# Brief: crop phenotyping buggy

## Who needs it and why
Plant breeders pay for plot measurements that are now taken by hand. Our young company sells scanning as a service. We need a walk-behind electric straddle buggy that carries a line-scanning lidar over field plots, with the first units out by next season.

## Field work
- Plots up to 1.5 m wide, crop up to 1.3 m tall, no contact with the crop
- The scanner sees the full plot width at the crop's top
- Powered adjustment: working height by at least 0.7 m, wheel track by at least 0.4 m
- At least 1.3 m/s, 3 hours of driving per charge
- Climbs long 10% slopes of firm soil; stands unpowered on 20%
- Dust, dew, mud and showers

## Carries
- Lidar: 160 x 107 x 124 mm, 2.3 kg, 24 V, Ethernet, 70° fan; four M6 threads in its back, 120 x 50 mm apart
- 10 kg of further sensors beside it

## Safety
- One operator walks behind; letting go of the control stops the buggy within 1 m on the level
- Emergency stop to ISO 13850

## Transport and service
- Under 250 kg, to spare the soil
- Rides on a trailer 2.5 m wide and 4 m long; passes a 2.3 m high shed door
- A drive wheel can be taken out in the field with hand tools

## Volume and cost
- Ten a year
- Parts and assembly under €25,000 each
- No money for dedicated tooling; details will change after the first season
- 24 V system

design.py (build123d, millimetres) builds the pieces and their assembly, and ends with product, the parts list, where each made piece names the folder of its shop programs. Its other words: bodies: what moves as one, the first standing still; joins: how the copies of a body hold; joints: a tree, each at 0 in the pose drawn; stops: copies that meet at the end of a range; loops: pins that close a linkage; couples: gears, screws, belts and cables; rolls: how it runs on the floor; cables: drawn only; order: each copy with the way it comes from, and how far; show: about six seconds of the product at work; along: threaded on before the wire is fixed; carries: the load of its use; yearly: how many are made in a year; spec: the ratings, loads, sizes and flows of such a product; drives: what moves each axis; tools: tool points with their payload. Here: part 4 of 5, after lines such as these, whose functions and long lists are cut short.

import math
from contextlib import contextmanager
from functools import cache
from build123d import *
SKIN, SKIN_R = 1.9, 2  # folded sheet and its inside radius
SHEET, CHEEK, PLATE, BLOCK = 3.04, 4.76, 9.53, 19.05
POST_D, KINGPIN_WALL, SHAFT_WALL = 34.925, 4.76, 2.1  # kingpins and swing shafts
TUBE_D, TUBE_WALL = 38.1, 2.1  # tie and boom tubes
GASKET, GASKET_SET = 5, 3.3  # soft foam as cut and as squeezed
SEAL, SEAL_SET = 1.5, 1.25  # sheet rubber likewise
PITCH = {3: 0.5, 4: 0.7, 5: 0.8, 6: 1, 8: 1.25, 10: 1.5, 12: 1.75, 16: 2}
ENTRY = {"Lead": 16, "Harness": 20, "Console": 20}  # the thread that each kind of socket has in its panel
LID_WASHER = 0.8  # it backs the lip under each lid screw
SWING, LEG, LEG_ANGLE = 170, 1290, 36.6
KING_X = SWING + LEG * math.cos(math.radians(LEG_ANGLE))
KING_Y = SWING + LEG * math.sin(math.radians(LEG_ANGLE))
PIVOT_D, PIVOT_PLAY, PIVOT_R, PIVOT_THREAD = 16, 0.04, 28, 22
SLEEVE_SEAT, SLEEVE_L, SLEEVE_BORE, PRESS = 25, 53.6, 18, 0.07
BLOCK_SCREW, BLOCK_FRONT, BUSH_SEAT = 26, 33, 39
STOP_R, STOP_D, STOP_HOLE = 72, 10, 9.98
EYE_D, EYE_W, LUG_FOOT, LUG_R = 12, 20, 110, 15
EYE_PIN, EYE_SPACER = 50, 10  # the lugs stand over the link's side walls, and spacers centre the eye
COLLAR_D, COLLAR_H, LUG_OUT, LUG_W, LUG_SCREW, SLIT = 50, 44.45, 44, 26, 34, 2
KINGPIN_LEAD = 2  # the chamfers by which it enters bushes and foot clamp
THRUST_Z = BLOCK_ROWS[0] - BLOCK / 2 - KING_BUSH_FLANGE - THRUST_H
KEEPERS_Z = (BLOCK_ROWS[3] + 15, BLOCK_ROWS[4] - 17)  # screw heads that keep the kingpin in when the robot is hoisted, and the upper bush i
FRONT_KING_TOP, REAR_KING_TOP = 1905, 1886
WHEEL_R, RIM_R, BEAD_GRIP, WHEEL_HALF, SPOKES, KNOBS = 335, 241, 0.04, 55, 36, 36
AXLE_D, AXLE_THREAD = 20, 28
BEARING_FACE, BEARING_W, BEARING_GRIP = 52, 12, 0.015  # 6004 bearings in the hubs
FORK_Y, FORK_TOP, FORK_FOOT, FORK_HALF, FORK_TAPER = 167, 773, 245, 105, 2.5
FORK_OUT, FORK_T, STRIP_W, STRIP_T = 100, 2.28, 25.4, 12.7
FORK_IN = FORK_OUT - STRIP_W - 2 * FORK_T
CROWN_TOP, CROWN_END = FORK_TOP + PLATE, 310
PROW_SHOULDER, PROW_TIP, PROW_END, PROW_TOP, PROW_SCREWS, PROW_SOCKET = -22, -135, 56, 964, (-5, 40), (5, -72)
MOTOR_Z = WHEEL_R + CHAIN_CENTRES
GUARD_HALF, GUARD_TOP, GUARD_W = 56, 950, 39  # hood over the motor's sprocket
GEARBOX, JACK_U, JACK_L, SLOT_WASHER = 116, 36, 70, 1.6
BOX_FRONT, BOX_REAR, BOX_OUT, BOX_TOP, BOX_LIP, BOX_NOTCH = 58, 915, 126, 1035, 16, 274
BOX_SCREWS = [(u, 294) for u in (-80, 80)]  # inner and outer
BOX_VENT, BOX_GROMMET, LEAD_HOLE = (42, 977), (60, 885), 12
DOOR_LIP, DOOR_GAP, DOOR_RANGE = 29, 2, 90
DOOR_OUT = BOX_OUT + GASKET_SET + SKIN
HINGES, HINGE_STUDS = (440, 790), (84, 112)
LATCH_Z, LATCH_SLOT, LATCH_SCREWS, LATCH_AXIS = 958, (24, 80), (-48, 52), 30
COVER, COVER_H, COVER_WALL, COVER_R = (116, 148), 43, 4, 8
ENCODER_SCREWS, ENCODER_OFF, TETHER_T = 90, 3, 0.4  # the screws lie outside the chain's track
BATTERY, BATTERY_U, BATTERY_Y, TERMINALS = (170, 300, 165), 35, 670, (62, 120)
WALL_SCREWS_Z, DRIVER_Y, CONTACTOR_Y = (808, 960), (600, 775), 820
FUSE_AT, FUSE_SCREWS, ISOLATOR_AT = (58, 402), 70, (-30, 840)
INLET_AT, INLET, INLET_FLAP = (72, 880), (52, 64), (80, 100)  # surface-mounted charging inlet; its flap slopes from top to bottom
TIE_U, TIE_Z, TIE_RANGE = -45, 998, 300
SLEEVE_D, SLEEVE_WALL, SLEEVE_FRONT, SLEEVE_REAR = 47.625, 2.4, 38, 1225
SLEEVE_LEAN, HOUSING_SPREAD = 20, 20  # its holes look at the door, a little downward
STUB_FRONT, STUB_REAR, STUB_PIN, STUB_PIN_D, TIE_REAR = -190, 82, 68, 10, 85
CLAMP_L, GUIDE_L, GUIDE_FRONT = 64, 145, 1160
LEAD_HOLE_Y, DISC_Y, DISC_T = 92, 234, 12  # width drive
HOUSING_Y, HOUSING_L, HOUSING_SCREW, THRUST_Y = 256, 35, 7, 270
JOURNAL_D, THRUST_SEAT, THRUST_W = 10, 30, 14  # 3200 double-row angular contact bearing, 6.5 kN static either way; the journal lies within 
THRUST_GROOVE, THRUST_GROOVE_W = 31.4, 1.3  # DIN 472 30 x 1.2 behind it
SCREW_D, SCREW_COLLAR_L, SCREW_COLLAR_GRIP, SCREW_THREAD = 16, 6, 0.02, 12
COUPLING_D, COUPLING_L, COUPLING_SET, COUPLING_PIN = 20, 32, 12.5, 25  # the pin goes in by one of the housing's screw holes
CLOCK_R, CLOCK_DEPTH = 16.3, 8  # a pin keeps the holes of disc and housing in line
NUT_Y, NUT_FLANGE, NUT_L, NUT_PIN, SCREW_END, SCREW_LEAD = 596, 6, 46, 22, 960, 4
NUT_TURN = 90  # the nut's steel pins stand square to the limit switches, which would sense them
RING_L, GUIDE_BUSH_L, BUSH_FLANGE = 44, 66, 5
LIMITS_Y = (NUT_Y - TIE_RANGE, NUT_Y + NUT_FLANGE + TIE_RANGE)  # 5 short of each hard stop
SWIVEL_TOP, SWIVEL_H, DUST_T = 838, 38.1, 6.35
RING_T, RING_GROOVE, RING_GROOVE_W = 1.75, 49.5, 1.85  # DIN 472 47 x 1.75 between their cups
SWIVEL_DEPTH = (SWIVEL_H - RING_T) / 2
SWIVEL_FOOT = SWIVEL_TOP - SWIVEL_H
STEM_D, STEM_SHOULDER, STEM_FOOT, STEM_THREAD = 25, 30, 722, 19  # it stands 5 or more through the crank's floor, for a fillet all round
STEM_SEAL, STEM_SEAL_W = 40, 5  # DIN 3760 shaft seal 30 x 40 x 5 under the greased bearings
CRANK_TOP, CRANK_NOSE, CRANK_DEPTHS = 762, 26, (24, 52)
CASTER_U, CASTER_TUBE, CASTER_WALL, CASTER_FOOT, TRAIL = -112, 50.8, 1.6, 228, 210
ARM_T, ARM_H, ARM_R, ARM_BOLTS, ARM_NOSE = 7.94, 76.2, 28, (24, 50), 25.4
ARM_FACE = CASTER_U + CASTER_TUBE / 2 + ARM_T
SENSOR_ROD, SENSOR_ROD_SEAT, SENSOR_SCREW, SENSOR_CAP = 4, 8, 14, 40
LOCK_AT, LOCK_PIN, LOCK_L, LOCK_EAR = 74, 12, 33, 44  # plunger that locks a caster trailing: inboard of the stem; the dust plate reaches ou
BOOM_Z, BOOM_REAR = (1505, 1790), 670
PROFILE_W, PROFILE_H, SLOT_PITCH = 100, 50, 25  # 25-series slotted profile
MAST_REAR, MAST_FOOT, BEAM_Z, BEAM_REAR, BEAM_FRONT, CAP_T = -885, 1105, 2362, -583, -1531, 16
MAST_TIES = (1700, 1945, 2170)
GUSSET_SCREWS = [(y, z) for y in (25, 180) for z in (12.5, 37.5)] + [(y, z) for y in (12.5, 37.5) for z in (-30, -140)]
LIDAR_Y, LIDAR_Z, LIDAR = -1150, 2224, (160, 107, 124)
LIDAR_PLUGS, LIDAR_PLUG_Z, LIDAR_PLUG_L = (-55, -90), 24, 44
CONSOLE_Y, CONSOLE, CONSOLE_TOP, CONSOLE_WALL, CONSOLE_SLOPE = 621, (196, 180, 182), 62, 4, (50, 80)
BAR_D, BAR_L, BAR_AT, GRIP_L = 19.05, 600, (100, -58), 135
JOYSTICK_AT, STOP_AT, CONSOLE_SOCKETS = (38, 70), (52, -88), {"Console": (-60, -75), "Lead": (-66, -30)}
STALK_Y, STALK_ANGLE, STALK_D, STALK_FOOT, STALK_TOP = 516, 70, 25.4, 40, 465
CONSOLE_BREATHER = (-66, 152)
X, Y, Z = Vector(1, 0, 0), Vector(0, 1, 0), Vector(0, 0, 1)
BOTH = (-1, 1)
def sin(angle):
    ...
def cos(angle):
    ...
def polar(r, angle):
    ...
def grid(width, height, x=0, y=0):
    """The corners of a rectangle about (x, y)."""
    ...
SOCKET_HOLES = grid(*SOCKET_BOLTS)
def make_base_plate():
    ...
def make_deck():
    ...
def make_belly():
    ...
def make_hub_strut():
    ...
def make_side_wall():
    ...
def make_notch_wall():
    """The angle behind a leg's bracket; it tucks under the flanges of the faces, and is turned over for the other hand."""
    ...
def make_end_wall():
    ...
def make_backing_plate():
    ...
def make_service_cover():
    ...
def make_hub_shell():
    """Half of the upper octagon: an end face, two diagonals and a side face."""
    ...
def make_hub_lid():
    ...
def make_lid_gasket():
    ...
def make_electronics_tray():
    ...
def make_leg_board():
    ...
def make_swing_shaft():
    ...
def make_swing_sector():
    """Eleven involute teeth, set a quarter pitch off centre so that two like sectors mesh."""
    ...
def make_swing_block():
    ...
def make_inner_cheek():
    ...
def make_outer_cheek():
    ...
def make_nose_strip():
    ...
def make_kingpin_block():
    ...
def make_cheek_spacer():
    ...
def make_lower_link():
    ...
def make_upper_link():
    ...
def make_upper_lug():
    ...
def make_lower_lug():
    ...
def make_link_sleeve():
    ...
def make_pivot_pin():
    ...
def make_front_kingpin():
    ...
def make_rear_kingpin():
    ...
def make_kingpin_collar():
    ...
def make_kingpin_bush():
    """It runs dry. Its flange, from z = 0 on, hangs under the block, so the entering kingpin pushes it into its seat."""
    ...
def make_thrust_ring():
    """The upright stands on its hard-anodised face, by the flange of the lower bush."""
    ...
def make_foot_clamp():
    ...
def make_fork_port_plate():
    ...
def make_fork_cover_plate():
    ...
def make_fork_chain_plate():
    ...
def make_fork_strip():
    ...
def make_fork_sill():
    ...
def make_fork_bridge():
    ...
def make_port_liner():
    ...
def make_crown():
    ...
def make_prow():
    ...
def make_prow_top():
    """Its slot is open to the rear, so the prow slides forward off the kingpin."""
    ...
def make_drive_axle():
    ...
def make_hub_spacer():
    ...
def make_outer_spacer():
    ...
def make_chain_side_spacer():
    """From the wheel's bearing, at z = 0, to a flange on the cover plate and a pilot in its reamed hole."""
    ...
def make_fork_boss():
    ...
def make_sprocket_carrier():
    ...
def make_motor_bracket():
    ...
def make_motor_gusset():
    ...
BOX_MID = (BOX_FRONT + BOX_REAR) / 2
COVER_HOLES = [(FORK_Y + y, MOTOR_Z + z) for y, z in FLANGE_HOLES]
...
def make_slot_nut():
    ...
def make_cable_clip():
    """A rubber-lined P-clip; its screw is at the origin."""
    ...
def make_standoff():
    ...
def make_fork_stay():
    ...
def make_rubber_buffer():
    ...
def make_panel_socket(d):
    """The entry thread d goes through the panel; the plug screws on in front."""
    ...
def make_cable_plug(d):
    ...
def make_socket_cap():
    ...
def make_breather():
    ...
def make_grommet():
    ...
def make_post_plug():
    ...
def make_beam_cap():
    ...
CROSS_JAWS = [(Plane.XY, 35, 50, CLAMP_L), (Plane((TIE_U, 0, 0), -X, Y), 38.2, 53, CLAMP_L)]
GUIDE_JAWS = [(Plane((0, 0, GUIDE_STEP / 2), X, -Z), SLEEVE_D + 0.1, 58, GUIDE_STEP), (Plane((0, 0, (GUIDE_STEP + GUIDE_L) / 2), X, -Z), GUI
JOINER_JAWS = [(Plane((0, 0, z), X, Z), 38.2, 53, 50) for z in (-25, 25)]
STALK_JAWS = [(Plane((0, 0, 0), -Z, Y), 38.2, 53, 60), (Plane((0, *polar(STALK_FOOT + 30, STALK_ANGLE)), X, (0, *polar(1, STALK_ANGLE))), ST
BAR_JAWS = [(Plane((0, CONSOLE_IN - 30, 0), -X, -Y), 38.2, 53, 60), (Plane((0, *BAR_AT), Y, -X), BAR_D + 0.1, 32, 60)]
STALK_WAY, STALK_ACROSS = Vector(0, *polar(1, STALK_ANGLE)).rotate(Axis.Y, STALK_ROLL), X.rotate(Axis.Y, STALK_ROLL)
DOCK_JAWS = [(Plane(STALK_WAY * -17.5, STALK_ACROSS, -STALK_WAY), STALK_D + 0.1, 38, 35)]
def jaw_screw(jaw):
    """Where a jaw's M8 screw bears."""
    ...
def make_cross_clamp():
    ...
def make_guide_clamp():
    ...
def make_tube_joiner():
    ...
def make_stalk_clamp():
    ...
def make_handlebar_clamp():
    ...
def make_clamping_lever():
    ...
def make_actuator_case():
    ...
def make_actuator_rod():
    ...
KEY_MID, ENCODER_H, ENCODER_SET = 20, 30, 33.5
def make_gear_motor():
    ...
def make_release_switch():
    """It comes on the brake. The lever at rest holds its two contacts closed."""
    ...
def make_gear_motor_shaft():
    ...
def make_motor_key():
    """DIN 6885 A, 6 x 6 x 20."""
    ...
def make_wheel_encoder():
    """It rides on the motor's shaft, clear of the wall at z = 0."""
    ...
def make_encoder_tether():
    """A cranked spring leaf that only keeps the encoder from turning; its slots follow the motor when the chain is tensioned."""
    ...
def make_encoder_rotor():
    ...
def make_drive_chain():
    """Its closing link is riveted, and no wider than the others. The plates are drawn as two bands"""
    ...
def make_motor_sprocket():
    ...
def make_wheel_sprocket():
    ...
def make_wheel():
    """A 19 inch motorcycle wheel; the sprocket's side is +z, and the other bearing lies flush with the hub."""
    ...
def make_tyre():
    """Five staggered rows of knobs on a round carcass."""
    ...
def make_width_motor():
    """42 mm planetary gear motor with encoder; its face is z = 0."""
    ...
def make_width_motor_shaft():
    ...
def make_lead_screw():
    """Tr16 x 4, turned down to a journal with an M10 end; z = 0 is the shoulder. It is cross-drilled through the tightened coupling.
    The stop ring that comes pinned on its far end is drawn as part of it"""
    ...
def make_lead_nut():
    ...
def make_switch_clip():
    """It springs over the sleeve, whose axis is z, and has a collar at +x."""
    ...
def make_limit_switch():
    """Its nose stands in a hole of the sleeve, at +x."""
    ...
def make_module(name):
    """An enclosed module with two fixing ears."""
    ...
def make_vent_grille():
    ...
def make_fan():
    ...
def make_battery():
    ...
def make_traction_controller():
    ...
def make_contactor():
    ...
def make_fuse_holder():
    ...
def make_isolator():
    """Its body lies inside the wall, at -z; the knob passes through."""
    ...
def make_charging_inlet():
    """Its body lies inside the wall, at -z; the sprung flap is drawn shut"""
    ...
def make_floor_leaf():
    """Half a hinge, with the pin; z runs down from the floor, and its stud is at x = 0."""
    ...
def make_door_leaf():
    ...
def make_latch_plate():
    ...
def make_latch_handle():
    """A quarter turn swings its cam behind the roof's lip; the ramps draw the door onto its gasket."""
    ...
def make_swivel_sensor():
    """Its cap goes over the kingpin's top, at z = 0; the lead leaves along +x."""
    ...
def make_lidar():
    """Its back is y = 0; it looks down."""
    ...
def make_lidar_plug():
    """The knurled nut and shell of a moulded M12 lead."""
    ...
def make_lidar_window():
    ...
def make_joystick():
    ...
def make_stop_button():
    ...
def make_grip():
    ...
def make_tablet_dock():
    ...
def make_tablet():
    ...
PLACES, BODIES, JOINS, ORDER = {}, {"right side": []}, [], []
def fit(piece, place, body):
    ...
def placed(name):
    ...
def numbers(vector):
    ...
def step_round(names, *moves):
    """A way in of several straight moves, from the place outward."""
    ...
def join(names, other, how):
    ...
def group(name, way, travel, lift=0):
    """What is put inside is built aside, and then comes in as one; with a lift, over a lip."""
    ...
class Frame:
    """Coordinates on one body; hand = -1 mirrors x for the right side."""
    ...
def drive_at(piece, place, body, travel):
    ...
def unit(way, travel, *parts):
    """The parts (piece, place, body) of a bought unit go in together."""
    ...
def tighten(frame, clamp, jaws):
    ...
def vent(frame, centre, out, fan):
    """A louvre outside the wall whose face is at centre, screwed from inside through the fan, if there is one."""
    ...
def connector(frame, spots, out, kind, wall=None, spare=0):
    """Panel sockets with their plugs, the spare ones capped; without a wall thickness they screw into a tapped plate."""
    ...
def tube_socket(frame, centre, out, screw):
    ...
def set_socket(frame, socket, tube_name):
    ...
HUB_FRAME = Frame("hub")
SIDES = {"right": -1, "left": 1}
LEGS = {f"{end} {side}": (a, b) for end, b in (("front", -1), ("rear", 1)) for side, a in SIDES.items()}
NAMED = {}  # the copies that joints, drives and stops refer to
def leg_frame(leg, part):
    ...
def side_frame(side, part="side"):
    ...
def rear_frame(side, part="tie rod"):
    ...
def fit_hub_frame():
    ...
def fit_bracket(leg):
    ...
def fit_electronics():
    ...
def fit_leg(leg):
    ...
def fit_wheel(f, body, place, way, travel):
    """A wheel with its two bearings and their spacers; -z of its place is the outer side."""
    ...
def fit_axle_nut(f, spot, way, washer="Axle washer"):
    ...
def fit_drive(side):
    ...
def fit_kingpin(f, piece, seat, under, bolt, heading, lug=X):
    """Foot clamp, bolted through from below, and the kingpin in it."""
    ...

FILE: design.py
def fit_kingpin_rings(f, leg, pin):
    cross = f.put("Cross clamp", f.at((0, 0, TIE_Z), x=X), Z, 950)
    tighten(f, cross, CROSS_JAWS[:1])
    collar = f.put("Kingpin collar", f.at((0, 0, THRUST_Z - COLLAR_H), x=X), Z, 880)
    drive_at("Cap screw M8x25", placed(collar) * Location(Plane((LUG_SCREW, LUG_W / 2, COLLAR_H / 2), z_dir=Y)), f.body, 30)
    join([cross, collar], pin, "clamp")
    f.put("Thrust ring", f.at((0, 0, THRUST_Z)), Z, 830)
    NAMED[leg, "kingpin"] = pin
    return cross


SLEEVE_WAY = Vector(cos(SLEEVE_LEAN), 0, -sin(SLEEVE_LEAN))


def in_sleeve(f, y):
    return f.at((TIE_U, y, TIE_Z), Y, SLEEVE_WAY)


def radial(place, r, way=X):
    """A place at radius r that looks away from the axis."""
    return place * Location(Plane(way * r, z_dir=way))


def fit_box(side):
    f, floor, wall = side_frame(side), CROWN_TOP + SKIN, SKIN - FORK_OUT
    pin = fit_kingpin(f, "Front kingpin", CROWN_TOP, FORK_TOP, "Cap screw M8x30", (*polar(1, -LEG_ANGLE), 0), lug=-f.hand * X)
    cross = fit_kingpin_rings(f, f"front {side}", pin)
    inner, outer = BOX_SCREWS
    with group(f"{side} box", f.way(-X), 280):
        box = f.put(f"{side.title()} box", Pos(f.point((0, 0, CROWN_TOP))), Z, 20)
        guards = [f.put("Chain guard", f.at((GUARD_U, FORK_Y, CROWN_TOP), y=s * Y), X, 20) for s in BOTH]
        join(guards, box, "weld")  # TIG stitches
        ends = [f.put(piece, f.flat((0, y, CROWN_TOP), X, Z, SKIN), way, 20) for piece, y, way in (("Box front", BOX_FRONT + SKIN, -Y), ("Box rear", BOX_REAR, Y))]
        sleeve = f.put("Tie sleeve", in_sleeve(f, SLEEVE_FRONT), Y, 900)
        roof = f.put("Box roof", f.at((0, BOX_MID, BOX_TOP), x=X), Z, 30)
        join([*ends, roof], box, "weld")  # TIG, watertight along the whole of each seam, dressed flush
        join(ends, roof, "weld")
        join(ends, sleeve, "weld")
        join(f.drive("Clinch nut M5", [(wall, y, z) for y, z in COVER_HOLES], X) + f.drive("Clinch nut M4", [(wall, y, z) for y, z in ENCODER_HOLES], X), box, "press")
        join(f.drive("Clinch nut M5", [(*outer, floor)], Z), box, "press")
        join(f.put("Hinge stud", [f.at((HINGE_STUDS[0], y, floor), -Z) for y in HINGES], Z, 20), box, "press")
        f.put("Grommet", f.at((BOX_GROMMET[0], BOX_FRONT, BOX_GROMMET[1]), Y), Y, 10)
        join(f.drive("Cable bush", [(-FORK_OUT, *ENCODER_LEAD)], -X), box, "press")
        for s, guard in zip(BOTH, guards):
            join(f.drive("Cable bush", [(GUARD_U, FORK_Y + s * GUARD_HALF, ENCODER_LEAD[1])], s * Y), guard, "press")
        fit_width_drive(side)
        join(drive_at("Cable bush", radial(in_sleeve(f, LEAD_HOLE_Y), SLEEVE_D / 2), f.body, 10), sleeve, "press")
        f.put("Stub bush", in_sleeve(f, SLEEVE_FRONT), -Y, 80)
    f.drive("Button screw M5x16", [(*outer, FORK_TOP)], -Z)  # wall, front and sill are bedded on the crown in polyurethane sealant
    clamp = fit("Floor clamp", f.at((*inner, floor), x=X), f.body)
    step_round([clamp], Z * BOX_LIP, f.way(X) * 240)
    f.drive("Button screw M5x20", [(*inner, FORK_TOP)], -Z)
    with group(f"{side} stub", -Y, 170):
        stub = f.put("Stub tube", in_sleeve(f, STUB_FRONT), -Y, 20)
        join(f.drive("Tube plug", [(TIE_U, STUB_REAR, TIE_Z)], Y), stub, "press")
    join(stub, cross, "clamp")
    join(drive_at("Spring pin 10x50", radial(in_sleeve(f, STUB_PIN), 25), f.body, 56), sleeve, "press")
    tighten(f, cross, CROSS_JAWS[1:])
    place = f.at((-FORK_OUT, FORK_Y, MOTOR_Z), -X, Y)
    unit(f.way(-X), 40, ("Wheel encoder", place, f.body), ("Encoder tether", place, f.body), ("Encoder rotor", place, f"{side} motor shaft"))
    drive_at("Set screw M3x4", radial(place * Pos(0, 0, ENCODER_SET), 9), f"{side} motor shaft", 10)
    f.drive("Button screw M4x5", [(-FORK_OUT - TETHER_T, y, z) for y, z in ENCODER_HOLES], -X)
    face = -FORK_OUT - SEAL_SET - COVER_H
    with group(f"{side} encoder cover", f.way(-X), 50):
        cover = f.put("Encoder cover", f.at((face, FORK_Y, MOTOR_Z), X, Y), -X, 20)
        join(f.put("Cover gasket", f.at((face + COVER_H, FORK_Y, MOTOR_Z), X, Y), X, 20), cover, "glue")
    f.drive("Button screw M5x10", [(face + COVER_H - COVER_WALL, y, z) for y, z in COVER_HOLES], -X, 50)
    return sleeve


def fit_prow(side):
    f = side_frame(side)
    with group(f"{side} prow", -Y, 260):
        prow = f.put("Prow", f.at((0, 0, FORK_TOP), y=Y), Z, 20)
        join(f.put("Prow top", f.flat((0, 0, PROW_TOP - SKIN), X, Y, SKIN), Z, 20), prow, "weld")  # TIG corner seam
        connector(f, [(*PROW_SOCKET, PROW_TOP)], Z, "Harness", SKIN)
    for s in BOTH:
        f.drive("Black screw M4x10", [(s * FORK_OUT, y, FORK_TOP + PLATE / 2) for y in PROW_SCREWS], s * X)


def fit_width_drive(side):
    """It goes in at the sleeve's front, where fingers reach the motor to turn it to its holes, and its lead."""
    f, screw, tie = side_frame(side), side_frame(side, "lead screw"), side_frame(side, "tie rod")

    def along(y):
        return in_sleeve(f, y)

    nut = along(NUT_Y) * Rot(0, 0, NUT_TURN)
    flange = nut * Pos(0, 0, NUT_FLANGE)
    with group(f"{side} width drive", -Y, 1950):
        NAMED[side, "width motor"] = unit(-Y, 20, ("Width motor", along(DISC_Y), f.body), ("Width motor shaft", along(DISC_Y), screw.body))
        disc = f.put("Motor disc", along(DISC_Y), Y, 30)
        f.put("Cap screw M4x20", [along(DISC_Y + DISC_T) * Pos(x, y, 0) for x, y in WIDTH_MOTOR_HOLES], Y, 24)
        join(drive_at("Spring pin 4x30", along(HOUSING_Y + CLOCK_DEPTH) * Pos(-CLOCK_R, 0, 0), f.body, 16), disc, "press")
        with group(f"{side} lead screw", Y, 30):
            NAMED[side, "screw"] = unit(Y, 20, ("Lead screw", along(THRUST_Y + THRUST_W + SCREW_COLLAR_L), screw.body), ("Lead nut", nut, tie.body))
            join(screw.put("Screw collar", along(THRUST_Y + THRUST_W), -Y, 40), NAMED[side, "screw"][0], "press")
            with group(f"{side} screw housing", -Y, 40):
                f.put("Screw housing", along(HOUSING_Y), -Y, 20)
                unit(Y, 25, ("Screw bearing outer", along(THRUST_Y), f.body), ("Screw bearing inner", along(THRUST_Y), screw.body))
                f.put("Screw circlip", along(THRUST_Y + THRUST_W), Y, 10)
            coupling = screw.put("Screw coupling", along(THRUST_Y - COUPLING_L), -Y, 40)
            join(drive_at("Spring pin 4x20", radial(along(THRUST_Y - COUPLING_L + COUPLING_PIN), COUPLING_D / 2, HOUSING_WAYS[0]), screw.body, 36), coupling, "press")
        drive_at("Set screw M4x6", radial(along(THRUST_Y - COUPLING_L + COUPLING_SET), 9), screw.body, 16)
        with group(f"{side} tie tube", Y, 380):
            NAMED[side, "tube"] = tie.put("Tie tube", flange, Y, 20)
            tie.put("Slide ring", flange, -Y, 50)
        for s in BOTH:
            join(drive_at("Nut pin", radial(flange * Pos(0, 0, NUT_PIN), 11, s * X), tie.body, 16), NAMED[side, "tube"], "press")
    drive_at("Button screw M5x10", radial(along(DISC_Y + DISC_T / 2), SLEEVE_D / 2), f.body, 30)
    for way in HOUSING_WAYS:
        drive_at("Button screw M6x10", radial(along(HOUSING_Y + HOUSING_SCREW), SLEEVE_D / 2, way), f.body, 30)


def fit_tie_guide(side, sleeve):
    f = side_frame(side)
    for y in LIMITS_Y:
        clip = f.put("Switch clip", in_sleeve(f, y), SLEEVE_WAY, 60)
        join([sleeve, f.put("Limit switch", in_sleeve(f, y), SLEEVE_WAY, 20)], clip, "clamp")
    f.put("Guide bush", f.at((TIE_U, SLEEVE_REAR + BUSH_FLANGE, TIE_Z), Y, -Z), Y, 820)
    guide = f.put("Guide clamp", f.at((TIE_U, GUIDE_FRONT, TIE_Z), Y, -Z), Y, 820)
    join(guide, sleeve, "clamp")
    tighten(f, guide, GUIDE_JAWS[:1])
    lug_face = placed(guide) * jaw_screw(GUIDE_JAWS[1])  # the lever locks the tie rod on the trailer; in the field its jaw stands open, as drawn
    drive_at("Clamping lever", Location(Plane(lug_face.position, x_dir=-Z, z_dir=Plane(lug_face).z_dir)), f.body, 30)
    join(f.put("Rod wiper", in_sleeve(f, GUIDE_FRONT + GUIDE_L - 6), Y, 680), guide, "press")


def fit_box_contents(side):
    f, floor, wall = side_frame(side), CROWN_TOP + SKIN, SKIN - FORK_OUT
    vent(f, (BOX_VENT[0], BOX_FRONT, BOX_VENT[1]), -Y, fan=True)
    vent(f, (BOX_VENT[0], BOX_REAR, BOX_VENT[1]), Y, fan=False)
    f.put("Isolator", f.at((ISOLATOR_AT[0], BOX_REAR - SKIN, ISOLATOR_AT[1]), Y, X), -Y, 40)
    f.drive("Button screw M4x10", [(u, BOX_REAR, z) for u, z in ISOLATOR_HOLES], Y)
    f.put("Charging inlet", f.at((INLET_AT[0], BOX_REAR, INLET_AT[1]), Y, y=Z), Y, 40)
    f.drive("Button screw M4x10", [(u, BOX_REAR - SKIN, z) for u, z in INLET_HOLES], -Y)
    f.put("Traction controller", f.at((wall, sum(DRIVER_Y) / 2, sum(WALL_SCREWS_Z) / 2), X, Y), X, 240)
    f.put("Contactor", f.at((wall, CONTACTOR_Y, sum(WALL_SCREWS_Z) / 2), X, Y), X, 240)
    f.drive("Button screw M5x10", [(-FORK_OUT, y, z) for y, z in DRIVER_HOLES + CONTACTOR_HOLES], -X)
    holder = fit("Fuse holder", f.at((*FUSE_AT, floor), x=X), f.body)
    step_round([holder], Z * BOX_LIP, f.way(X) * 200)
    with group(f"{side} battery", f.way(X), 200, lift=BOX_LIP):
        strap = f.put("Battery strap", f.at((BATTERY_U, BATTERY_Y, floor), x=X), Z, 20)
        join(f.drive("Clinch nut M5", [(u, y, floor + SKIN) for u, y in STRAP_HOLES], Z), strap, "press")
        middle = Vector(BATTERY_U, BATTERY_Y, floor + BATTERY[2] / 2)
        for way, reach in ((Z, BATTERY[2] / 2), (Y, BATTERY[1] / 2), (-Y, BATTERY[1] / 2)):
            join(f.put("Battery pad", f.at(middle + way * (reach + GASKET_SET), -way, X), -Z, 180), strap, "glue")
        f.put("Battery", f.at((BATTERY_U, BATTERY_Y, floor), x=X), -Z, 180)
    f.drive("Button screw M5x8", [(u, y, CROWN_TOP) for u, y in STRAP_HOLES], -Z)
    f.drive("Button screw M5x10", [(u, y, CROWN_TOP) for u, y in FUSE_HOLES], -Z)


def fit_door(side):
    f, door_frame, under = side_frame(side), side_frame(side, "door"), CROWN_TOP - DOOR_GAP - SKIN
    with group(f"{side} door", f.way(X), 60):
        panel = door_frame.put(f"{side.title()} door", f.at((DOOR_OUT, BOX_MID, DOOR_Z), -X, y=Z), X, 20)
        join(door_frame.drive("Clinch nut M4", [(DOOR_OUT - SKIN, BOX_MID, LATCH_Z + z) for z in LATCH_SCREWS], -X), panel, "press")
        join(door_frame.put("Hinge stud", [f.at((HINGE_STUDS[1], y, under + SKIN), -Z) for y in HINGES], Z, 20), panel, "press")
        join(door_frame.put("Door gasket", f.at((DOOR_OUT - SKIN, BOX_MID, DOOR_Z), -X, y=Z), -X, 40), panel, "glue")
    for y in HINGES:
        place = f.at((HINGE_STUDS[0], y, CROWN_TOP), -Z, X)
        NAMED[side, "hinge"] = unit(-Z, 24, ("Floor leaf", place, f.body), ("Door leaf", place, door_frame.body))
    for frame, u, z in zip((f, door_frame), HINGE_STUDS, (CROWN_TOP, under)):
        frame.drive("Lock nut M5", [(u, y, z - 4) for y in HINGES], -Z)
    place = f.at((DOOR_OUT, BOX_MID, LATCH_Z), X, y=Z)
    NAMED[side, "latch"] = [fit("Latch plate", place, door_frame.body), fit("Latch handle", place, f"{side} latch")]
    step_round(NAMED[side, "latch"], Z * -28, f.way(X) * 30)
    door_frame.drive("Black screw M4x10", [(DOOR_OUT + 6, BOX_MID, LATCH_Z + z) for z in LATCH_SCREWS], X)


def fit_caster(side):
    f, caster, wheel = rear_frame(side), rear_frame(side, "caster"), f"{side} caster wheel"
    with group(f"{side} caster unit", Y, 130):
        stem = caster.put("Caster stem", caster.at((0, 0, STEM_FOOT)), Z, 20)
        crank = caster.put("Caster crank", caster.at((0, 0, CRANK_TOP), x=-X), -Z, 40)
        down = Vector(-cos(CRANK_SLOPE), 0, -sin(CRANK_SLOPE))
        floor = caster.put("Crank floor", caster.at((CRANK_NOSE, 0, CRANK_TOP - CRANK_DEPTHS[0]), Y.cross(down), down), -Z, 40)
        post = caster.put("Caster post", caster.at((CASTER_U, 0, CASTER_FOOT), x=X), -X, 20)
        join([stem, floor, post], crank, "weld")  # MAG fillets
        join([stem, post], floor, "weld")
        sleeves = caster.put("Post sleeve", [caster.at((CASTER_U - CASTER_TUBE / 2, y, WHEEL_R + z), X) for y, z in grid(*ARM_BOLTS)], -X, 60)
        join(sleeves, post, "weld")  # TIG at both ends, dressed flush
        for z, way in ((CRANK_TOP, Z), (CASTER_FOOT, -Z)):
            join(caster.put("Post plug", caster.at((CASTER_U, 0, z), way, X), way, 20), post, "press")  # its ribs are drawn smooth
        faces = (ARM_FACE - ARM_T, CASTER_U - CASTER_TUBE / 2 - ARM_T)
        caster.put("Trailing plate", caster.flat((faces[0], 0, WHEEL_R), Y, Z, ARM_T), X, 20)
        caster.put("Arm nose", caster.at((CASTER_U - CASTER_TUBE / 2, ARM_HOLES[-1][0], WHEEL_R), X, Z), -Y, 30)
        caster.put("Arm spacer", caster.at((CASTER_U - CASTER_TUBE / 2, TRAIL, WHEEL_R), X), Y, 40)
        caster.put("Trailing plate", caster.flat((faces[1], 0, WHEEL_R), Y, Z, ARM_T), -X, 20)
        caster.drive("Button screw M8x80", [(ARM_FACE, y, WHEEL_R + z) for y, z in ARM_HOLES], X)
        caster.drive("Lock nut M8", [(faces[1], y, WHEEL_R + z) for y, z in ARM_HOLES], -X)
        caster.put("Caster axle", caster.at((0, TRAIL, WHEEL_R), X), X, 110)
        fit_axle_nut(caster, (faces[1], TRAIL, WHEEL_R), -X)
        with group(f"{side} dust plate", Z, 70):
            plate = f.put("Dust plate", f.at((0, 0, SWIVEL_FOOT - DUST_T), x=X), Z, 20)
            join(f.drive("Stem seal", [(0, 0, SWIVEL_FOOT - DUST_T)], Z), plate, "press")
            f.drive("Caster lock", [(-LOCK_AT, 0, SWIVEL_FOOT)], Z, 50)
            f.drive("Thin nut M20", [(-LOCK_AT, 0, SWIVEL_FOOT - DUST_T)], -Z, 40)
        with group(f"{side} swivel", Z, 70):
            swivel = f.put("Swivel block", f.at((0, 0, SWIVEL_FOOT), x=X), Z, 20)
            f.put("Swivel circlip", f.at((0, 0, SWIVEL_FOOT + SWIVEL_DEPTH)), Z, 24)
            for z, way in ((SWIVEL_FOOT + SWIVEL_DEPTH, -Z), (SWIVEL_TOP - SWIVEL_DEPTH, Z)):
                cup, _ = unit(way, 24, ("Swivel cup", f.at((0, 0, z), way), f.body), ("Swivel cone", f.at((0, 0, z), way), caster.body))
                join(cup, swivel, "press")
        caster.drive("Stem washer", [(0, 0, CONE_TOP)], Z, 24)
        caster.drive("Lock nut M10", [(0, 0, CONE_TOP + STEM_WASHER)], Z)
        NAMED[side, "rod"] = caster.put("Sensor rod", caster.at((0, 0, SENSOR_ROD_FOOT)), Z, 20)
        pin = fit_kingpin(f, "Rear kingpin", SWIVEL_TOP, SWIVEL_FOOT - DUST_T, "Cap screw M8x65", (*polar(1, LEG_ANGLE), 0))
        cross = fit_kingpin_rings(f, f"rear {side}", pin)
        fit_wheel(caster, wheel, caster.at((0, TRAIL, WHEEL_R), -X, Z), X, 160)
        fit_axle_nut(caster, (FORK_IN, TRAIL, WHEEL_R), X)
    join(NAMED[side, "tube"], cross, "clamp")  # with the line scribed on its end square to the limit switches
    tighten(f, cross, CROSS_JAWS[1:])
    if side == "right":  # the left tie tube goes on to the console
        join(f.drive("Tube plug", [(TIE_U, TIE_REAR, TIE_Z)], Y), NAMED[side, "tube"], "press")


def fit_side(side):
    with group(f"{side} side frame", -Z, 830):
        fit_drive(side)
        fit_tie_guide(side, fit_box(side))
        fit_box_contents(side)
        fit_prow(side)
        fit_door(side)
        fit_caster(side)
    for end, body in (("front", "side"), ("rear", "tie rod")):
        f = leg_frame(f"{end} {side}", "").on(f"{side} {body}")
        f.drive("Cap screw M5x6", [(LEG - POST_D / 2, 0, z) for z in KEEPERS_Z], -X, 150)
    f.put("Rod guide", f.at((LEG, 0, REAR_KING_TOP)), Z, 30)
    join(rear_frame(side, "caster").drive("Sensor magnet", [(0, 0, SENSOR_ROD_TOP)], Z), NAMED[side, "rod"], "glue")
    f.put("Swivel sensor", f.at((LEG, 0, REAR_KING_TOP), x=-X), Z, 40)
    f.drive("Button screw M4x8", [(LEG - SENSOR_CAP / 2, 0, REAR_KING_TOP - SENSOR_SCREW)], -X)
    join(side_frame(side).drive("Kingpin plug", [(0, 0, FRONT_KING_TOP)], Z), NAMED[f"front {side}", "kingpin"], "press")


def fit_slot_nuts(f, spots, out, along, travel):
    f.put("Slot nut", [f.at(spot, out, along) for spot in spots], along, travel)


TIE_SLOT = MAST_REAR - PROFILE_H + SLOT_PITCH / 2

def fit_boom():
    f, front, middle = HUB_FRAME, MAST_REAR - PROFILE_H, MAST_REAR - PROFILE_H / 2
    booms = [f.put("Boom tube", f.at((0, MAST_REAR, z), Y, -Z), -Y, 1000) for z in BOOM_Z]
    for z, boom in zip(BOOM_Z, booms):
        join(f.drive("Tube plug", [(0, BOOM_REAR, z)], Y), boom, "press")
    with group("mast", -Y, 60):
        mast = f.put("Mast", Pos(0, middle, MAST_FOOT), Z, 20)
        join(f.put("Mast tie", [f.at((PROFILE_W / 2, TIE_SLOT, z), X, Y) for z in MAST_TIES], Z, 700), mast, "clamp")
        fit_slot_nuts(f, [(x, MAST_REAR, level + z) for level in BOOM_Z for x, z in SOCKET_HOLES], Y, Z, 910)
        sockets = [tube_socket(f, (0, MAST_REAR, z), Y, "Cap screw M6x14") for z in BOOM_Z]
        for s in BOTH:
            fit_slot_nuts(f, [(s * PROFILE_W / 2, front + y, BEAM_Z + z) for y, z in GUSSET_SCREWS if z < 0], s * X, Z, 160)
        beam = f.put("Top beam", f.at((0, BEAM_FRONT, BEAM_Z + PROFILE_H / 2), Y, X), Z, 30)
        fit_slot_nuts(f, [(x, LIDAR_Y + y, BEAM_Z) for x, y in SHELF_HOLES], -Z, -Y, 380)
        for s in BOTH:
            fit_slot_nuts(f, [(s * PROFILE_W / 2, front + y, BEAM_Z + z) for y, z in GUSSET_SCREWS if z > 0], s * X, Y, 360)
            f.put("Mast gusset", f.flat((s * (PROFILE_W + CHEEK) / 2 - CHEEK / 2, front, BEAM_Z), Y, Z, CHEEK), s * X, 20)
            f.drive("Button screw M6x12", [(s * (PROFILE_W / 2 + CHEEK), front + y, BEAM_Z + z) for y, z in GUSSET_SCREWS], s * X)
        for y, way in ((BEAM_FRONT, -Y), (BEAM_REAR, Y)):
            join(f.put("Beam cap", f.at((0, y, BEAM_Z + PROFILE_H / 2), way, X), way, 20), beam, "press")  # its ribs are drawn smooth
        f.put("Lidar bracket", Pos(0, LIDAR_Y, BEAM_Z), -Z, 30)
        f.drive("Button screw M6x12", [(x, LIDAR_Y + y, BEAM_Z - CHEEK) for x, y in SHELF_HOLES], -Z)
        plugs = [("Lidar plug", f.at((LIDAR[0] / 2, LIDAR_Y + y, LIDAR_Z + LIDAR_PLUG_Z), X), f.body) for y in LIDAR_PLUGS]
        unit(-Y, 40, *[(piece, Pos(0, LIDAR_Y, LIDAR_Z), f.body) for piece in ("Lidar", "Lidar window")], *plugs)
        f.drive("Button screw M6x12", [(x, LIDAR_Y + CHEEK, LIDAR_Z + z) for x, z in LIDAR_HOLES], Y)
    for pair in (sockets, NAMED["sockets", 0], NAMED["sockets", 180]):
        for socket, boom in zip(pair, booms):
            set_socket(f, socket, boom)


TIE_END = Frame("left tie rod", Pos(KING_X + TIE_U, KING_Y, TIE_Z))
CONSOLE_FRAME = Frame("left tie rod", TIE_END.place * Pos(0, CONSOLE_Y, 0))


def fit_console():
    f, c = TIE_END, CONSOLE_FRAME
    joiner = f.put("Tube joiner", f.at((0, TIE_REAR + 1, 0), Y, -Z), Y, 60)
    tube_name = f.put("Console tube", f.at((0, TIE_REAR + 2, 0), Y, -Z), Y, 60)
    clamp = f.put("Stalk clamp", f.at((0, STALK_Y, 0), STALK_ACROSS.cross(Y), STALK_ACROSS), Y, 150)
    tighten(f, joiner, JOINER_JAWS)
    join([NAMED["left", "tube"], tube_name], joiner, "clamp")
    stalk = f.put("Tablet stalk", f.at(Y * STALK_Y + STALK_WAY * STALK_FOOT, STALK_WAY), STALK_WAY, 70)
    tighten(f, clamp, STALK_JAWS)
    with group("control box", Y, 140):
        housing = c.put("Console housing", c.at((0, 0, 0), x=X), Z, 20)
        join(c.drive("Threaded insert", [(x, y, CONSOLE_FLOOR) for x, y in CONSOLE_HOLES], -Z), housing, "press")  # knurled and set with heat
        socket = tube_socket(c, (0, 0, 0), -Y, "Cap screw M6x25")
        c.drive("Lock nut M6", [(x, 2 * CONSOLE_WALL, z) for x, z in SOCKET_HOLES], Y)
        c.put("Joystick", c.at((*JOYSTICK_AT, CONSOLE_TOP), x=X), Z, 50)
        c.drive("Button screw M4x10", [(x, y, CONSOLE_TOP - CONSOLE_WALL) for x, y in JOYSTICK_HOLES], -Z)
        c.drive("Stop button", [(STOP_AT[0], 0, STOP_AT[1])], -Y, 55)
        c.drive("Stop button nut", [(STOP_AT[0], CONSOLE_WALL, STOP_AT[1])], Y, 46)
        for kind, (x, z) in CONSOLE_SOCKETS.items():
            connector(c, [(x, 0, z)], -Y, kind, CONSOLE_WALL)
        bar_clamp = c.put("Handlebar clamp", c.at((0, 0, 0), x=X), -Z, 160)
        bar = c.put("Handlebar", c.at((-BAR_L / 2, *BAR_AT), X, Z), X, 420)
        drive_at("Cap screw M8x25", placed(bar_clamp) * jaw_screw(BAR_JAWS[1]), c.body, 90)
        for s in BOTH:
            join(c.drive("Grip", [(s * BAR_L / 2, *BAR_AT)], s * X, GRIP_L + 10), bar, "press")
    drive_at("Cap screw M8x25", placed(bar_clamp) * jaw_screw(BAR_JAWS[0]), c.body, 140)
    join([tube_name, bar], bar_clamp, "clamp")
    with group("console floor", -Z, 20):
        c.put("Console floor", c.at((0, 0, CONSOLE_FLOOR - SKIN), x=X), -Z, 20)
        c.drive("Breather", [(*CONSOLE_BREATHER, CONSOLE_FLOOR - SKIN)], -Z)
        c.drive("Thin nut M16", [(*CONSOLE_BREATHER, CONSOLE_FLOOR)], Z)
    c.drive("Button screw M4x10", [(x, y, CONSOLE_FLOOR - SKIN) for x, y in CONSOLE_HOLES], -Z)
    set_socket(c, socket, tube_name)
    top = f.at(Y * STALK_Y + STALK_WAY * STALK_TOP, x=X)
    dock, _ = unit(STALK_WAY, 50, ("Tablet dock", top, f.body), ("Tablet", top, f.body))
    tighten(f, dock, DOCK_JAWS)
    join([tube_name, stalk], clamp, "clamp")
    join(dock, stalk, "clamp")


fit_hub_frame()
for each in LEGS:
    fit_bracket(each)
fit_electronics()
for each in LEGS:
    fit_leg(each)
for each in SIDES:
    fit_side(each)
fit_boom()
fit_console()


def copies(piece, shape):
    return [place * shape for place in PLACES[piece]]


if __name__ == "__main__":
    assembly = Compound(children=[
        *copies("Base plate", make_base_plate()),  # Base plate
        *copies("Hub strut", make_hub_strut()),  # Hub strut
        *copies("Belly", make_belly()),  # Belly
        *copies("Notch wall", make_notch_wall()),  # Notch wall
        *copies("Backing plate", make_backing_plate()),  # Backing plate
        *copies("End wall", make_end_wall()),  # End wall
        *copies("Tube socket", make_tube_socket()),  # Tube socket
        *copies("Service cover", make_service_cover()),  # Service cover
        *copies("Side wall", make_side_wall()),  # Side wall
        *copies("Deck", make_deck()),  # Deck
        *copies("Swing block", make_swing_block()),  # Swing block
        *copies("Inner cheek", make_inner_cheek()),  # Inner cheek
        *copies("Cheek spacer", make_cheek_spacer()),  # Cheek spacer
        *copies("Swing shaft", make_swing_shaft()),  # Swing shaft
        *copies("Swing sector", make_swing_sector()),  # Swing sector
        *copies("Electronics tray", make_electronics_tray()),  # Electronics tray
        *copies("Leg board", make_leg_board()),  # Leg board
        *copies("Hub shell", make_hub_shell()),  # Hub shell
        *copies("Hub lid", make_hub_lid()),  # Hub lid
        *copies("Lid gasket", make_lid_gasket()),  # Lid gasket
        *copies("Upper link", make_upper_link()),  # Upper link
        *copies("Upper lug", make_upper_lug()),  # Upper lug
        *copies("Link sleeve", make_link_sleeve()),  # Link sleeve
        *copies("Pivot pin", make_pivot_pin()),  # Pivot pin
        *copies("Lower link", make_lower_link()),  # Lower link
        *copies("Lower lug", make_lower_lug()),  # Lower lug
        *copies("Nose strip", make_nose_strip()),  # Nose strip
        *copies("Kingpin block", make_kingpin_block()),  # Kingpin block
        *copies("Kingpin bush", make_kingpin_bush()),  # Kingpin bush
        *copies("Outer cheek", make_outer_cheek()),  # Outer cheek
        *copies("Fork port plate", make_fork_port_plate()),  # Fork port plate
        *copies("Fork strip", make_fork_strip()),  # Fork strip
        *copies("Fork sill", make_fork_sill()),  # Fork sill
        *copies("Port liner", make_port_liner()),  # Port liner
        *copies("Fork boss", make_fork_boss()),  # Fork boss
        *copies("Fork bridge", make_fork_bridge()),  # Fork bridge
        *copies("Hub spacer", make_hub_spacer()),  # Hub spacer
        *copies("Outer spacer", make_outer_spacer()),  # Outer spacer
        *copies("Sprocket carrier", make_sprocket_carrier()),  # Sprocket carrier
        *copies("Fork chain plate", make_fork_chain_plate()),  # Fork chain plate
        *copies("Chain side spacer", make_chain_side_spacer()),  # Chain side spacer
        *copies("Crown", make_crown()),  # Crown
        *copies("Box sill", make_box_sill()),  # Box sill
        *copies("Motor bracket", make_motor_bracket()),  # Motor bracket
        *copies("Motor gusset", make_motor_gusset()),  # Motor gusset
        *copies("Fork cover plate", make_fork_cover_plate()),  # Fork cover plate
        *copies("Drive axle", make_drive_axle()),  # Drive axle
        *copies("Foot clamp", make_foot_clamp()),  # Foot clamp
        *copies("Front kingpin", make_front_kingpin()),  # Front kingpin
        *copies("Prow", make_prow()),  # Prow
        *copies("Prow top", make_prow_top()),  # Prow top
        *copies("Kingpin collar", make_kingpin_collar()),  # Kingpin collar
        *copies("Thrust ring", make_thrust_ring()),  # Thrust ring
        *copies("Right box", make_right_box()),  # Right box
        *copies("Box front", make_box_front()),  # Box front
        *copies("Box rear", make_box_rear()),  # Box rear
        *copies("Tie sleeve", make_tie_sleeve()),  # Tie sleeve
        *copies("Box roof", make_box_roof()),  # Box roof
        *copies("Chain guard", make_chain_guard()),  # Chain guard
        *copies("Floor clamp", make_floor_clamp()),  # Floor clamp
        *copies("Stub bush", make_stub_bush()),  # Stub bush
        *copies("Stub tube", make_stub_tube()),  # Stub tube
        *copies("Encoder cover", make_encoder_cover()),  # Encoder cover
        *copies("Cover gasket", make_cover_gasket()),  # Cover gasket
        *copies("Motor disc", make_motor_disc()),  # Motor disc
        *copies("Screw housing", make_screw_housing()),  # Screw housing
        *copies("Screw collar", make_screw_collar()),  # Screw collar
        *copies("Screw coupling", make_screw_coupling()),  # Screw coupling
        *copies("Tie tube", make_tie_tube()),  # Tie tube
        *copies("Slide ring", make_slide_ring()),  # Slide ring
        *copies("Guide bush", make_guide_bush()),  # Guide bush
        *copies("Battery strap", make_battery_strap()),  # Battery strap
        *copies("Battery pad", make_battery_pad()),  # Battery pad
        *copies("Right door", make_right_door()),  # Right door
        *copies("Door gasket", make_door_gasket()),  # Door gasket
        *copies("Caster stem", make_caster_stem()),  # Caster stem
        *copies("Caster crank", make_caster_crank()),  # Caster crank
        *copies("Crank floor", make_crank_floor()),  # Crank floor
        *copies("Caster post", make_caster_post()),  # Caster post
        *copies("Post sleeve", make_post_sleeve()),  # Post sleeve
        *copies("Trailing plate", make_trailing_plate()),  # Trailing plate
        *copies("Arm nose", make_arm_nose()),  # Arm nose
        *copies("Arm spacer", make_arm_spacer()),  # Arm spacer
        *copies("Caster axle", make_caster_axle()),  # Caster axle
        *copies("Dust plate", make_dust_plate()),  # Dust plate
        *copies("Swivel block", make_swivel_block()),  # Swivel block
        *copies("Rear kingpin", make_rear_kingpin()),  # Rear kingpin
        *copies("Sensor rod", make_sensor_rod()),  # Sensor rod
        *copies("Rod guide", make_rod_guide()),  # Rod guide
        *copies("Left box", make_left_box()),  # Left box
        *copies("Left door", make_left_door()),  # Left door
        *copies("Boom tube", make_boom_tube()),  # Boom tube
        *copies("Mast", make_mast()),  # Mast
        *copies("Top beam", make_top_beam()),  # Top beam
        *copies("Mast gusset", make_mast_gusset()),  # Mast gusset
        *copies("Lidar bracket", make_lidar_bracket()),  # Lidar bracket
        *copies("Console tube", make_console_tube()),  # Console tube
        *copies("Tablet stalk", make_tablet_stalk()),  # Tablet stalk
        *copies("Console housing", make_console_housing()),  # Console housing
        *copies("Handlebar", make_handlebar()),  # Handlebar
        *copies("Console floor", make_console_floor()),  # Console floor
        *copies("Swing bush", make_flanged_bush(35, BUSH_SEAT, 11, 47, 2)),  # Swing bush
        *copies("Lead socket", make_panel_socket(16)),  # Lead socket
        *copies("Lead plug", make_cable_plug(16)),  # Lead plug
        *copies("Harness socket", make_panel_socket(20)),  # Harness socket
        *copies("Harness plug", make_cable_plug(20)),  # Harness plug
        *copies("Console socket", make_panel_socket(20)),  # Console socket
        *copies("Console plug", make_cable_plug(20)),  # Console plug
        *copies("Breather", make_breather()),  # Breather
        *copies("Stop pin", make_pin(STOP_D, 20)),  # Stop pin
        *copies("Rubber buffer", make_rubber_buffer()),  # Rubber buffer
        *copies("Computer", make_module("Computer")),  # Computer
        *copies("Ethernet switch", make_module("Ethernet switch")),  # Ethernet switch
        *copies("Converter", make_module("Converter")),  # Converter
        *copies("Inertial unit", make_module("Inertial unit")),  # Inertial unit
        *copies("Fuse block", make_module("Fuse block")),  # Fuse block
        *copies("Safety relay", make_module("Safety relay")),  # Safety relay
        *copies("Standoff", make_standoff()),  # Standoff
        *copies("Vent grille", make_vent_grille()),  # Vent grille
        *copies("Fan", make_fan()),  # Fan
        *copies("Socket cap", make_socket_cap()),  # Socket cap
        *copies("Lid washer", ring(4.3, 9, 0, LID_WASHER)),  # Lid washer
        *copies("Link bush", make_flanged_bush(PIVOT_D, SLEEVE_BORE, 12, 24, 1)),  # Link bush
        *copies("Large washer", ring(10.5, 30, 0, 2.5)),  # Large washer
        *copies("Stem washer", ring(10.5, 30, 0, STEM_WASHER)),  # Stem washer
        *copies("Eye spacer", ring(EYE_D + 0.2, 20, 0, EYE_SPACER)),  # Eye spacer
        *copies("Actuator case", make_actuator_case()),  # Actuator case
        *copies("Actuator rod", make_actuator_rod()),  # Actuator rod
        *copies("Cable clip", make_cable_clip()),  # Cable clip
        *copies("Blind rivet body", make_blind_rivet_body()),  # Blind rivet body
        *copies("Blind rivet mandrel", make_blind_rivet_mandrel()),  # Blind rivet mandrel
        *copies("Wheel", make_wheel()),  # Wheel
        *copies("Tyre", make_tyre()),  # Tyre
        *copies("Wheel bearing outer", ring(27.06, 42, 0, BEARING_W)),  # Wheel bearing outer
        *copies("Wheel bearing inner", ring(AXLE_D, 27, 0, BEARING_W)),  # Wheel bearing inner
        *copies("Wheel sprocket", make_wheel_sprocket()),  # Wheel sprocket
        *copies("Fork stay", make_fork_stay()),  # Fork stay
        *copies("Gear motor", make_gear_motor()),  # Gear motor
        *copies("Gear motor shaft", make_gear_motor_shaft()),  # Gear motor shaft
        *copies("Release switch", make_release_switch()),  # Release switch
        *copies("Slot washer", ring(6.4, 12, 0, SLOT_WASHER)),  # Slot washer
        *copies("Motor key", make_motor_key()),  # Motor key
        *copies("Motor sprocket", make_motor_sprocket()),  # Motor sprocket
        *copies("Sprocket circlip", make_shaft_circlip()),  # Sprocket circlip
        *copies("Drive chain", make_drive_chain()),  # Drive chain
        *copies("Blanking plug", make_blanking_plug()),  # Blanking plug
        *copies("Axle washer", ring(17, 30, 0, 3)),  # Axle washer
        *copies("Wide washer", ring(17, 40, 0, 3)),  # Wide washer
        *copies("Cross clamp", make_cross_clamp()),  # Cross clamp
        *copies("Hinge stud", make_pin(5, 15)),  # Hinge stud
        *copies("Grommet", make_grommet()),  # Grommet
        *copies("Cable bush", make_cable_bush()),  # Cable bush
        *copies("Tube plug", make_tube_plug(TUBE_D, TUBE_WALL)),  # Tube plug
        *copies("Wheel encoder", make_wheel_encoder()),  # Wheel encoder
        *copies("Encoder tether", make_encoder_tether()),  # Encoder tether
        *copies("Encoder rotor", make_encoder_rotor()),  # Encoder rotor
        *copies("Width motor", make_width_motor()),  # Width motor
        *copies("Width motor shaft", make_width_motor_shaft()),  # Width motor shaft
        *copies("Lead screw", make_lead_screw()),  # Lead screw
        *copies("Lead nut", make_lead_nut()),  # Lead nut
        *copies("Screw bearing outer", ring(SCREW_D + 0.46, THRUST_SEAT, 0, THRUST_W)),  # Screw bearing outer
        *copies("Screw bearing inner", ring(JOURNAL_D, SCREW_D + 0.4, 0, THRUST_W)),  # Screw bearing inner
        *copies("Screw circlip", make_circlip(25.4, THRUST_GROOVE, 1.2)),  # Screw circlip
        *copies("Nut pin", make_pin(6, 10)),  # Nut pin
        *copies("Switch clip", make_switch_clip()),  # Switch clip
        *copies("Limit switch", make_limit_switch()),  # Limit switch
        *copies("Guide clamp", make_guide_clamp()),  # Guide clamp
        *copies("Clamping lever", make_clamping_lever()),  # Clamping lever
        *copies("Rod wiper", ring(TUBE_D, 46, 0, 6)),  # Rod wiper
        *copies("Isolator", make_isolator()),  # Isolator
        *copies("Charging inlet", make_charging_inlet()),  # Charging inlet
        *copies("Traction controller", make_traction_controller()),  # Traction controller
        *copies("Contactor", make_contactor()),  # Contactor
        *copies("Fuse holder", make_fuse_holder()),  # Fuse holder
        *copies("Battery", make_battery()),  # Battery
        *copies("Floor leaf", make_floor_leaf()),  # Floor leaf
        *copies("Door leaf", make_door_leaf()),  # Door leaf
        *copies("Latch plate", make_latch_plate()),  # Latch plate
        *copies("Latch handle", make_latch_handle()),  # Latch handle
        *copies("Post plug", make_post_plug()),  # Post plug
        *copies("Swivel circlip", make_circlip(40.7, RING_GROOVE, RING_T)),  # Swivel circlip
        *copies("Swivel cup", make_swivel_cup()),  # Swivel cup
        *copies("Swivel cone", make_swivel_cone()),  # Swivel cone
        *copies("Stem seal", ring(STEM_SHOULDER, STEM_SEAL, 0, STEM_SEAL_W)),  # Stem seal
        *copies("Caster lock", make_caster_lock()),  # Caster lock
        *copies("Sensor magnet", make_pin(6, 3)),  # Sensor magnet
        *copies("Swivel sensor", make_swivel_sensor()),  # Swivel sensor
        *copies("Kingpin plug", make_tube_plug(POST_D - 2 * KINGPIN_LEAD, KINGPIN_WALL - KINGPIN_LEAD)),  # Kingpin plug
        *copies("Mast tie", make_mast_tie()),  # Mast tie
        *copies("Slot nut", make_slot_nut()),  # Slot nut
        *copies("Beam cap", make_beam_cap()),  # Beam cap
        *copies("Lidar", make_lidar()),  # Lidar
        *copies("Lidar window", make_lidar_window()),  # Lidar window
        *copies("Lidar plug", make_lidar_plug()),  # Lidar plug
        *copies("Tube joiner", make_tube_joiner()),  # Tube joiner
        *copies("Stalk clamp", make_stalk_clamp()),  # Stalk clamp
        *copies("Threaded insert", ring(4, 5, -8, 0)),  # Threaded insert
        *copies("Joystick", make_joystick()),  # Joystick
        *copies("Stop button", make_stop_button()),  # Stop button
        *copies("Stop button nut", ring(22, 29, 0, 6)),  # Stop button nut
        *copies("Handlebar clamp", make_handlebar_clamp()),  # Handlebar clamp
        *copies("Grip", make_grip()),  # Grip
        *copies("Tablet dock", make_tablet_dock()),  # Tablet dock
        *copies("Tablet", make_tablet()),  # Tablet
        *copies("Black screw M4x10", make_button_screw(4, 10)),  # Black screw M4x10
        *copies("Button screw M3x6", make_button_screw(3, 6)),  # Button screw M3x6
        *copies("Button screw M4x5", make_button_screw(4, 5)),  # Button screw M4x5
        *copies("Button screw M4x8", make_button_screw(4, 8)),  # Button screw M4x8
        *copies("Button screw M4x10", make_button_screw(4, 10)),  # Button screw M4x10
        *copies("Button screw M4x12", make_button_screw(4, 12)),  # Button screw M4x12
        *copies("Button screw M5x8", make_button_screw(5, 8)),  # Button screw M5x8
        *copies("Button screw M5x10", make_button_screw(5, 10)),  # Button screw M5x10
        *copies("Button screw M5x16", make_button_screw(5, 16)),  # Button screw M5x16
        *copies("Button screw M5x20", make_button_screw(5, 20)),  # Button screw M5x20
        *copies("Button screw M5x40", make_button_screw(5, 40)),  # Button screw M5x40
        *copies("Button screw M6x10", make_button_screw(6, 10)),  # Button screw M6x10
        *copies("Button screw M6x12", make_button_screw(6, 12)),  # Button screw M6x12
        *copies("Button screw M6x20", make_button_screw(6, 20)),  # Button screw M6x20
        *copies("Button screw M6x25", make_button_screw(6, 25)),  # Button screw M6x25
        *copies("Button screw M8x45", make_button_screw(8, 45)),  # Button screw M8x45
        *copies("Button screw M8x80", make_button_screw(8, 80)),  # Button screw M8x80
        *copies("Button screw M10x20", make_button_screw(10, 20)),  # Button screw M10x20
        *copies("Cap screw M4x20", make_cap_screw(4, 20)),  # Cap screw M4x20
        *copies("Cap screw M4x35", make_cap_screw(4, 35)),  # Cap screw M4x35
        *copies("Cap screw M5x6", make_cap_screw(5, 6)),  # Cap screw M5x6
        *copies("Cap screw M6x14", make_cap_screw(6, 14)),  # Cap screw M6x14
        *copies("Cap screw M6x16", make_cap_screw(6, 16)),  # Cap screw M6x16
        *copies("Cap screw M6x20", make_cap_screw(6, 20)),  # Cap screw M6x20
        *copies("Cap screw M6x25", make_cap_screw(6, 25)),  # Cap screw M6x25
        *copies("Cap screw M8x25", make_cap_screw(8, 25)),  # Cap screw M8x25
        *copies("Cap screw M8x30", make_cap_screw(8, 30)),  # Cap screw M8x30
        *copies("Cap screw M8x65", make_cap_screw(8, 65)),  # Cap screw M8x65
        *copies("Clinch nut M4", make_clinch_nut(4)),  # Clinch nut M4
        *copies("Clinch nut M5", make_clinch_nut(5)),  # Clinch nut M5
        *copies("Countersunk screw M8x25", make_countersunk_screw(8, 25)),  # Countersunk screw M8x25
        *copies("Green screw M4x8", make_button_screw(4, 8)),  # Green screw M4x8
        *copies("Hex bolt M8x70", make_hex_bolt(8, JACK_L)),  # Hex bolt M8x70
        *copies("Lock nut M5", make_lock_nut(5)),  # Lock nut M5
        *copies("Lock nut M6", make_lock_nut(6)),  # Lock nut M6
        *copies("Lock nut M8", make_lock_nut(8)),  # Lock nut M8
        *copies("Lock nut M10", make_lock_nut(10)),  # Lock nut M10
        *copies("Lock nut M16", make_lock_nut(16)),  # Lock nut M16
        *copies("Nut M8", make_nut(8)),  # Nut M8
        *copies("Set screw M3x4", make_set_screw(3, 4)),  # Set screw M3x4
        *copies("Set screw M4x6", make_set_screw(4, 6)),  # Set screw M4x6
        *copies("Set screw M6x8", make_set_screw(6, 8)),  # Set screw M6x8
        *copies("Shoulder screw 8x12", make_dowel_screw()),  # Shoulder screw 8x12
        *copies("Shoulder screw 10x70", make_shoulder_screw(10, 70)),  # Shoulder screw 10x70
        *copies("Shoulder screw 12x50", make_shoulder_screw(EYE_D, EYE_PIN)),  # Shoulder screw 12x50
        *copies("Spring pin 4x20", make_spring_pin(4, 20)),  # Spring pin 4x20
        *copies("Spring pin 4x30", make_spring_pin(4, 30)),  # Spring pin 4x30
        *copies("Spring pin 10x50", make_spring_pin(10, 50)),  # Spring pin 10x50
        *copies("Thin nut M16", make_thin_nut(16)),  # Thin nut M16
        *copies("Thin nut M20", make_thin_nut(20)),  # Thin nut M20
    ])

# ================================================================ what the pieces are
AL, AL_STRONG, AL_SHEET = "aluminium 6061-T6", "aluminium 7075-T6", "aluminium 5052-H32"
STAINLESS, STEEL, ALLOY_STEEL = "stainless steel 304", "structural steel S355", "alloy steel 42CrMo4"
GREEN, BLACK, CHARCOAL, GREY, BRIGHT = "#16b93c paint", "#1b1b1d paint", "#3a3c40 paint", "#6d6a66 paint", "aluminium"
MADE = {
    (AL, BRIGHT): ["Hub strut", "Backing plate", "Inner cheek", "Swing block", "Cheek spacer", "Link sleeve", "Kingpin collar", "Thrust ring", "Foot clamp", "Floor clamp", "Sprocket carrier", "Stub tube", "Tie tube", "Stub bush", "Motor disc", "Screw housing", "Swivel block", "Trailing plate", "Arm nose", "Mast gusset", "Console tube", "Handlebar"],
    (AL_STRONG, BRIGHT): ["Front kingpin", "Rear kingpin"],
    (AL_STRONG, BLACK): ["Crown"],
    (AL, BLACK): ["Base plate", "Kingpin block", "Encoder cover", "Dust plate"],
    (AL, CHARCOAL): ["Outer cheek", "Fork strip", "Fork sill", "Fork bridge", "Port liner"],
    (AL, GREY): ["Upper link", "Lower link", "Upper lug", "Lower lug", "Fork port plate", "Fork cover plate", "Fork chain plate", "Tube socket"],
    (AL, "#8f9090 paint"): ["Tablet stalk"],
    (AL, "#8f9090 anodised aluminium"): ["Boom tube"],
    (AL, GREEN): ["Deck", "Tie sleeve"],
    ("aluminium 6063-T6", BRIGHT): ["Mast", "Top beam"],
    (AL_SHEET, GREEN): ["Belly", "End wall", "Side wall", "Notch wall", "Hub shell", "Hub lid", "Left box", "Right box", "Box roof", "Chain guard", "Box sill", "Box front", "Box rear", "Left door", "Right door"],
    (AL_SHEET, CHARCOAL): ["Nose strip", "Prow", "Prow top", "Lidar bracket", "Console floor", "Battery strap"],
    (AL_SHEET, BRIGHT): ["Service cover", "Electronics tray", "Motor bracket", "Motor gusset"],
    (STAINLESS, "stainless steel"): ["Sensor rod", "Hub spacer", "Outer spacer", "Chain side spacer", "Fork boss", "Arm spacer"],
    ("stainless steel 303", "stainless steel"): ["Pivot pin", "Screw coupling"],
    (ALLOY_STEEL, "zinc steel"): ["Drive axle", "Caster axle", "Screw collar"],  # bar as sold, quenched and tempered
    (STEEL, "zinc steel"): ["Swing shaft", "Swing sector"],
    (STEEL, BLACK): ["Caster stem", "Caster post", "Post sleeve"],
    ("mild steel S235", BLACK): ["Caster crank", "Crank floor"],
    ("acetal (POM)", "black plastic"): ["Guide bush", "Slide ring", "Kingpin bush", "Rod guide"],
    ("foam", "black rubber"): ["Lid gasket", "Door gasket", "Battery pad"],
    ("rubber EPDM", "black rubber"): ["Cover gasket"],
    ("PA12", "black plastic"): ["Console housing"],
    ("FR4", "green"): ["Leg board"],
}
PIECES = {name: {"folder": name.lower().replace(" ", "_"), "material": material, "finish": finish} for (material, finish), names in MADE.items() for name in names}


def thread(d, start, end, male=False, pitch=None):
    return {"male": male, "d": d, "pitch": pitch or PITCH[d], "from": numbers(start), "to": numbers(end)}


def sockets_for(d, spots, along, depth):
    return [thread(d, Vector(spot), Vector(spot) + along * depth) for spot in spots]


def jaw_threads(jaws):
    return [thread(8, (jaw_screw(jaw) * Pos(0, 0, -LUG_W / 2 - 1)).position, (jaw_screw(jaw) * Pos(0, 0, -LUG_W)).position) for jaw in jaws]


def buy(piece, name, material=None, finish=None, grams=None, threads=None, **more):
    entry = {"bought": name, "material": material, "finish": finish, "grams": grams, "threads": threads, **more}
    PIECES[piece] = {key: value for key, value in entry.items() if value is not None}


STEM_TIP = STEM_END + STEM_THREAD - STEM_FOOT
PIECES["Caster stem"]["threads"] = sockets_for(SENSOR_ROD, [(0, 0, STEM_TIP)], -Z, SENSOR_ROD_SEAT + 2)
PIECES["Sensor rod"]["threads"] = [thread(SENSOR_ROD, (0, 0, 0), (0, 0, SENSOR_ROD_SEAT + 2), True)]
STANDARDS = {"Button screw": "ISO7380", "Green screw": "ISO7380", "Black screw": "ISO7380", "Cap screw": "ISO4762", "Countersunk screw": "ISO10642", "Set screw": "ISO4026", "Hex bolt": "ISO4017", "Nut": "ISO4032", "Lock nut": "ISO7040", "Clinch nut": "CLINCH"}

for each in PLACES:
    kind, _, size = each.rpartition(" ")
    if kind in STANDARDS:
        buy(each, f"{STANDARDS[kind]} {size}", finish={"Green screw": GREEN, "Black screw": BLACK}.get(kind, "stainless steel"))
for kind, pins, grams in (("Lead", "M12, 2 pins 12 A and 6 pins 2 A", 22), ("Harness", "M16, 2 pins 25 A and 10 pins 2 A", 45), ("Console", "M16, 19 pins 3 A, shielded", 45)):
    size = ENTRY[kind]
    buy(f"Thin nut M{size}", f"ISO4035 M{size}x1.5", finish="nickel")
    buy(f"{kind} socket", f"keyed panel socket {pins}, IP67", "brass", "nickel", grams, [thread(size, (0, 0, 0), (0, 0, -15), True, 1.5), thread(size - 4, (0, 0, 3), (0, 0, 13), True, 1)])
    buy(f"{kind} plug", f"keyed cable plug {pins}, IP67", "PA6", "black plastic", grams, [thread(size - 4, (0, 0, 3), (0, 0, 13.5), pitch=1)])
for size in ("4x20", "4x30", "10x50"):
    buy(f"Spring pin {size}", f"slotted spring pin ISO 8752 {size.replace('x', ' x ')}", "stainless spring steel 301", "stainless steel")
for piece, name in (("Axle washer", "ISO7089 M16"), ("Lid washer", "ISO7089 M4"), ("Slot washer", "ISO7089 M6"), ("Stop pin", "ISO2338 10x20"), ("Nut pin", "ISO2338 6x10"), ("Hinge stud", "STUD M5x15"), ("Threaded insert", "INSERT M4x8"), ("Sensor magnet", "MAGNET 6x3")):
    buy(piece, name)
for half, grams in (("inner", 16), ("outer", 35)):
    buy(f"Wheel bearing {half}", "BEARING 6004")
    buy(f"Screw bearing {half}", "double-row angular contact ball bearing 3200-2RS, 10 x 30 x 14", "bearing steel 100Cr6", "steel", grams)
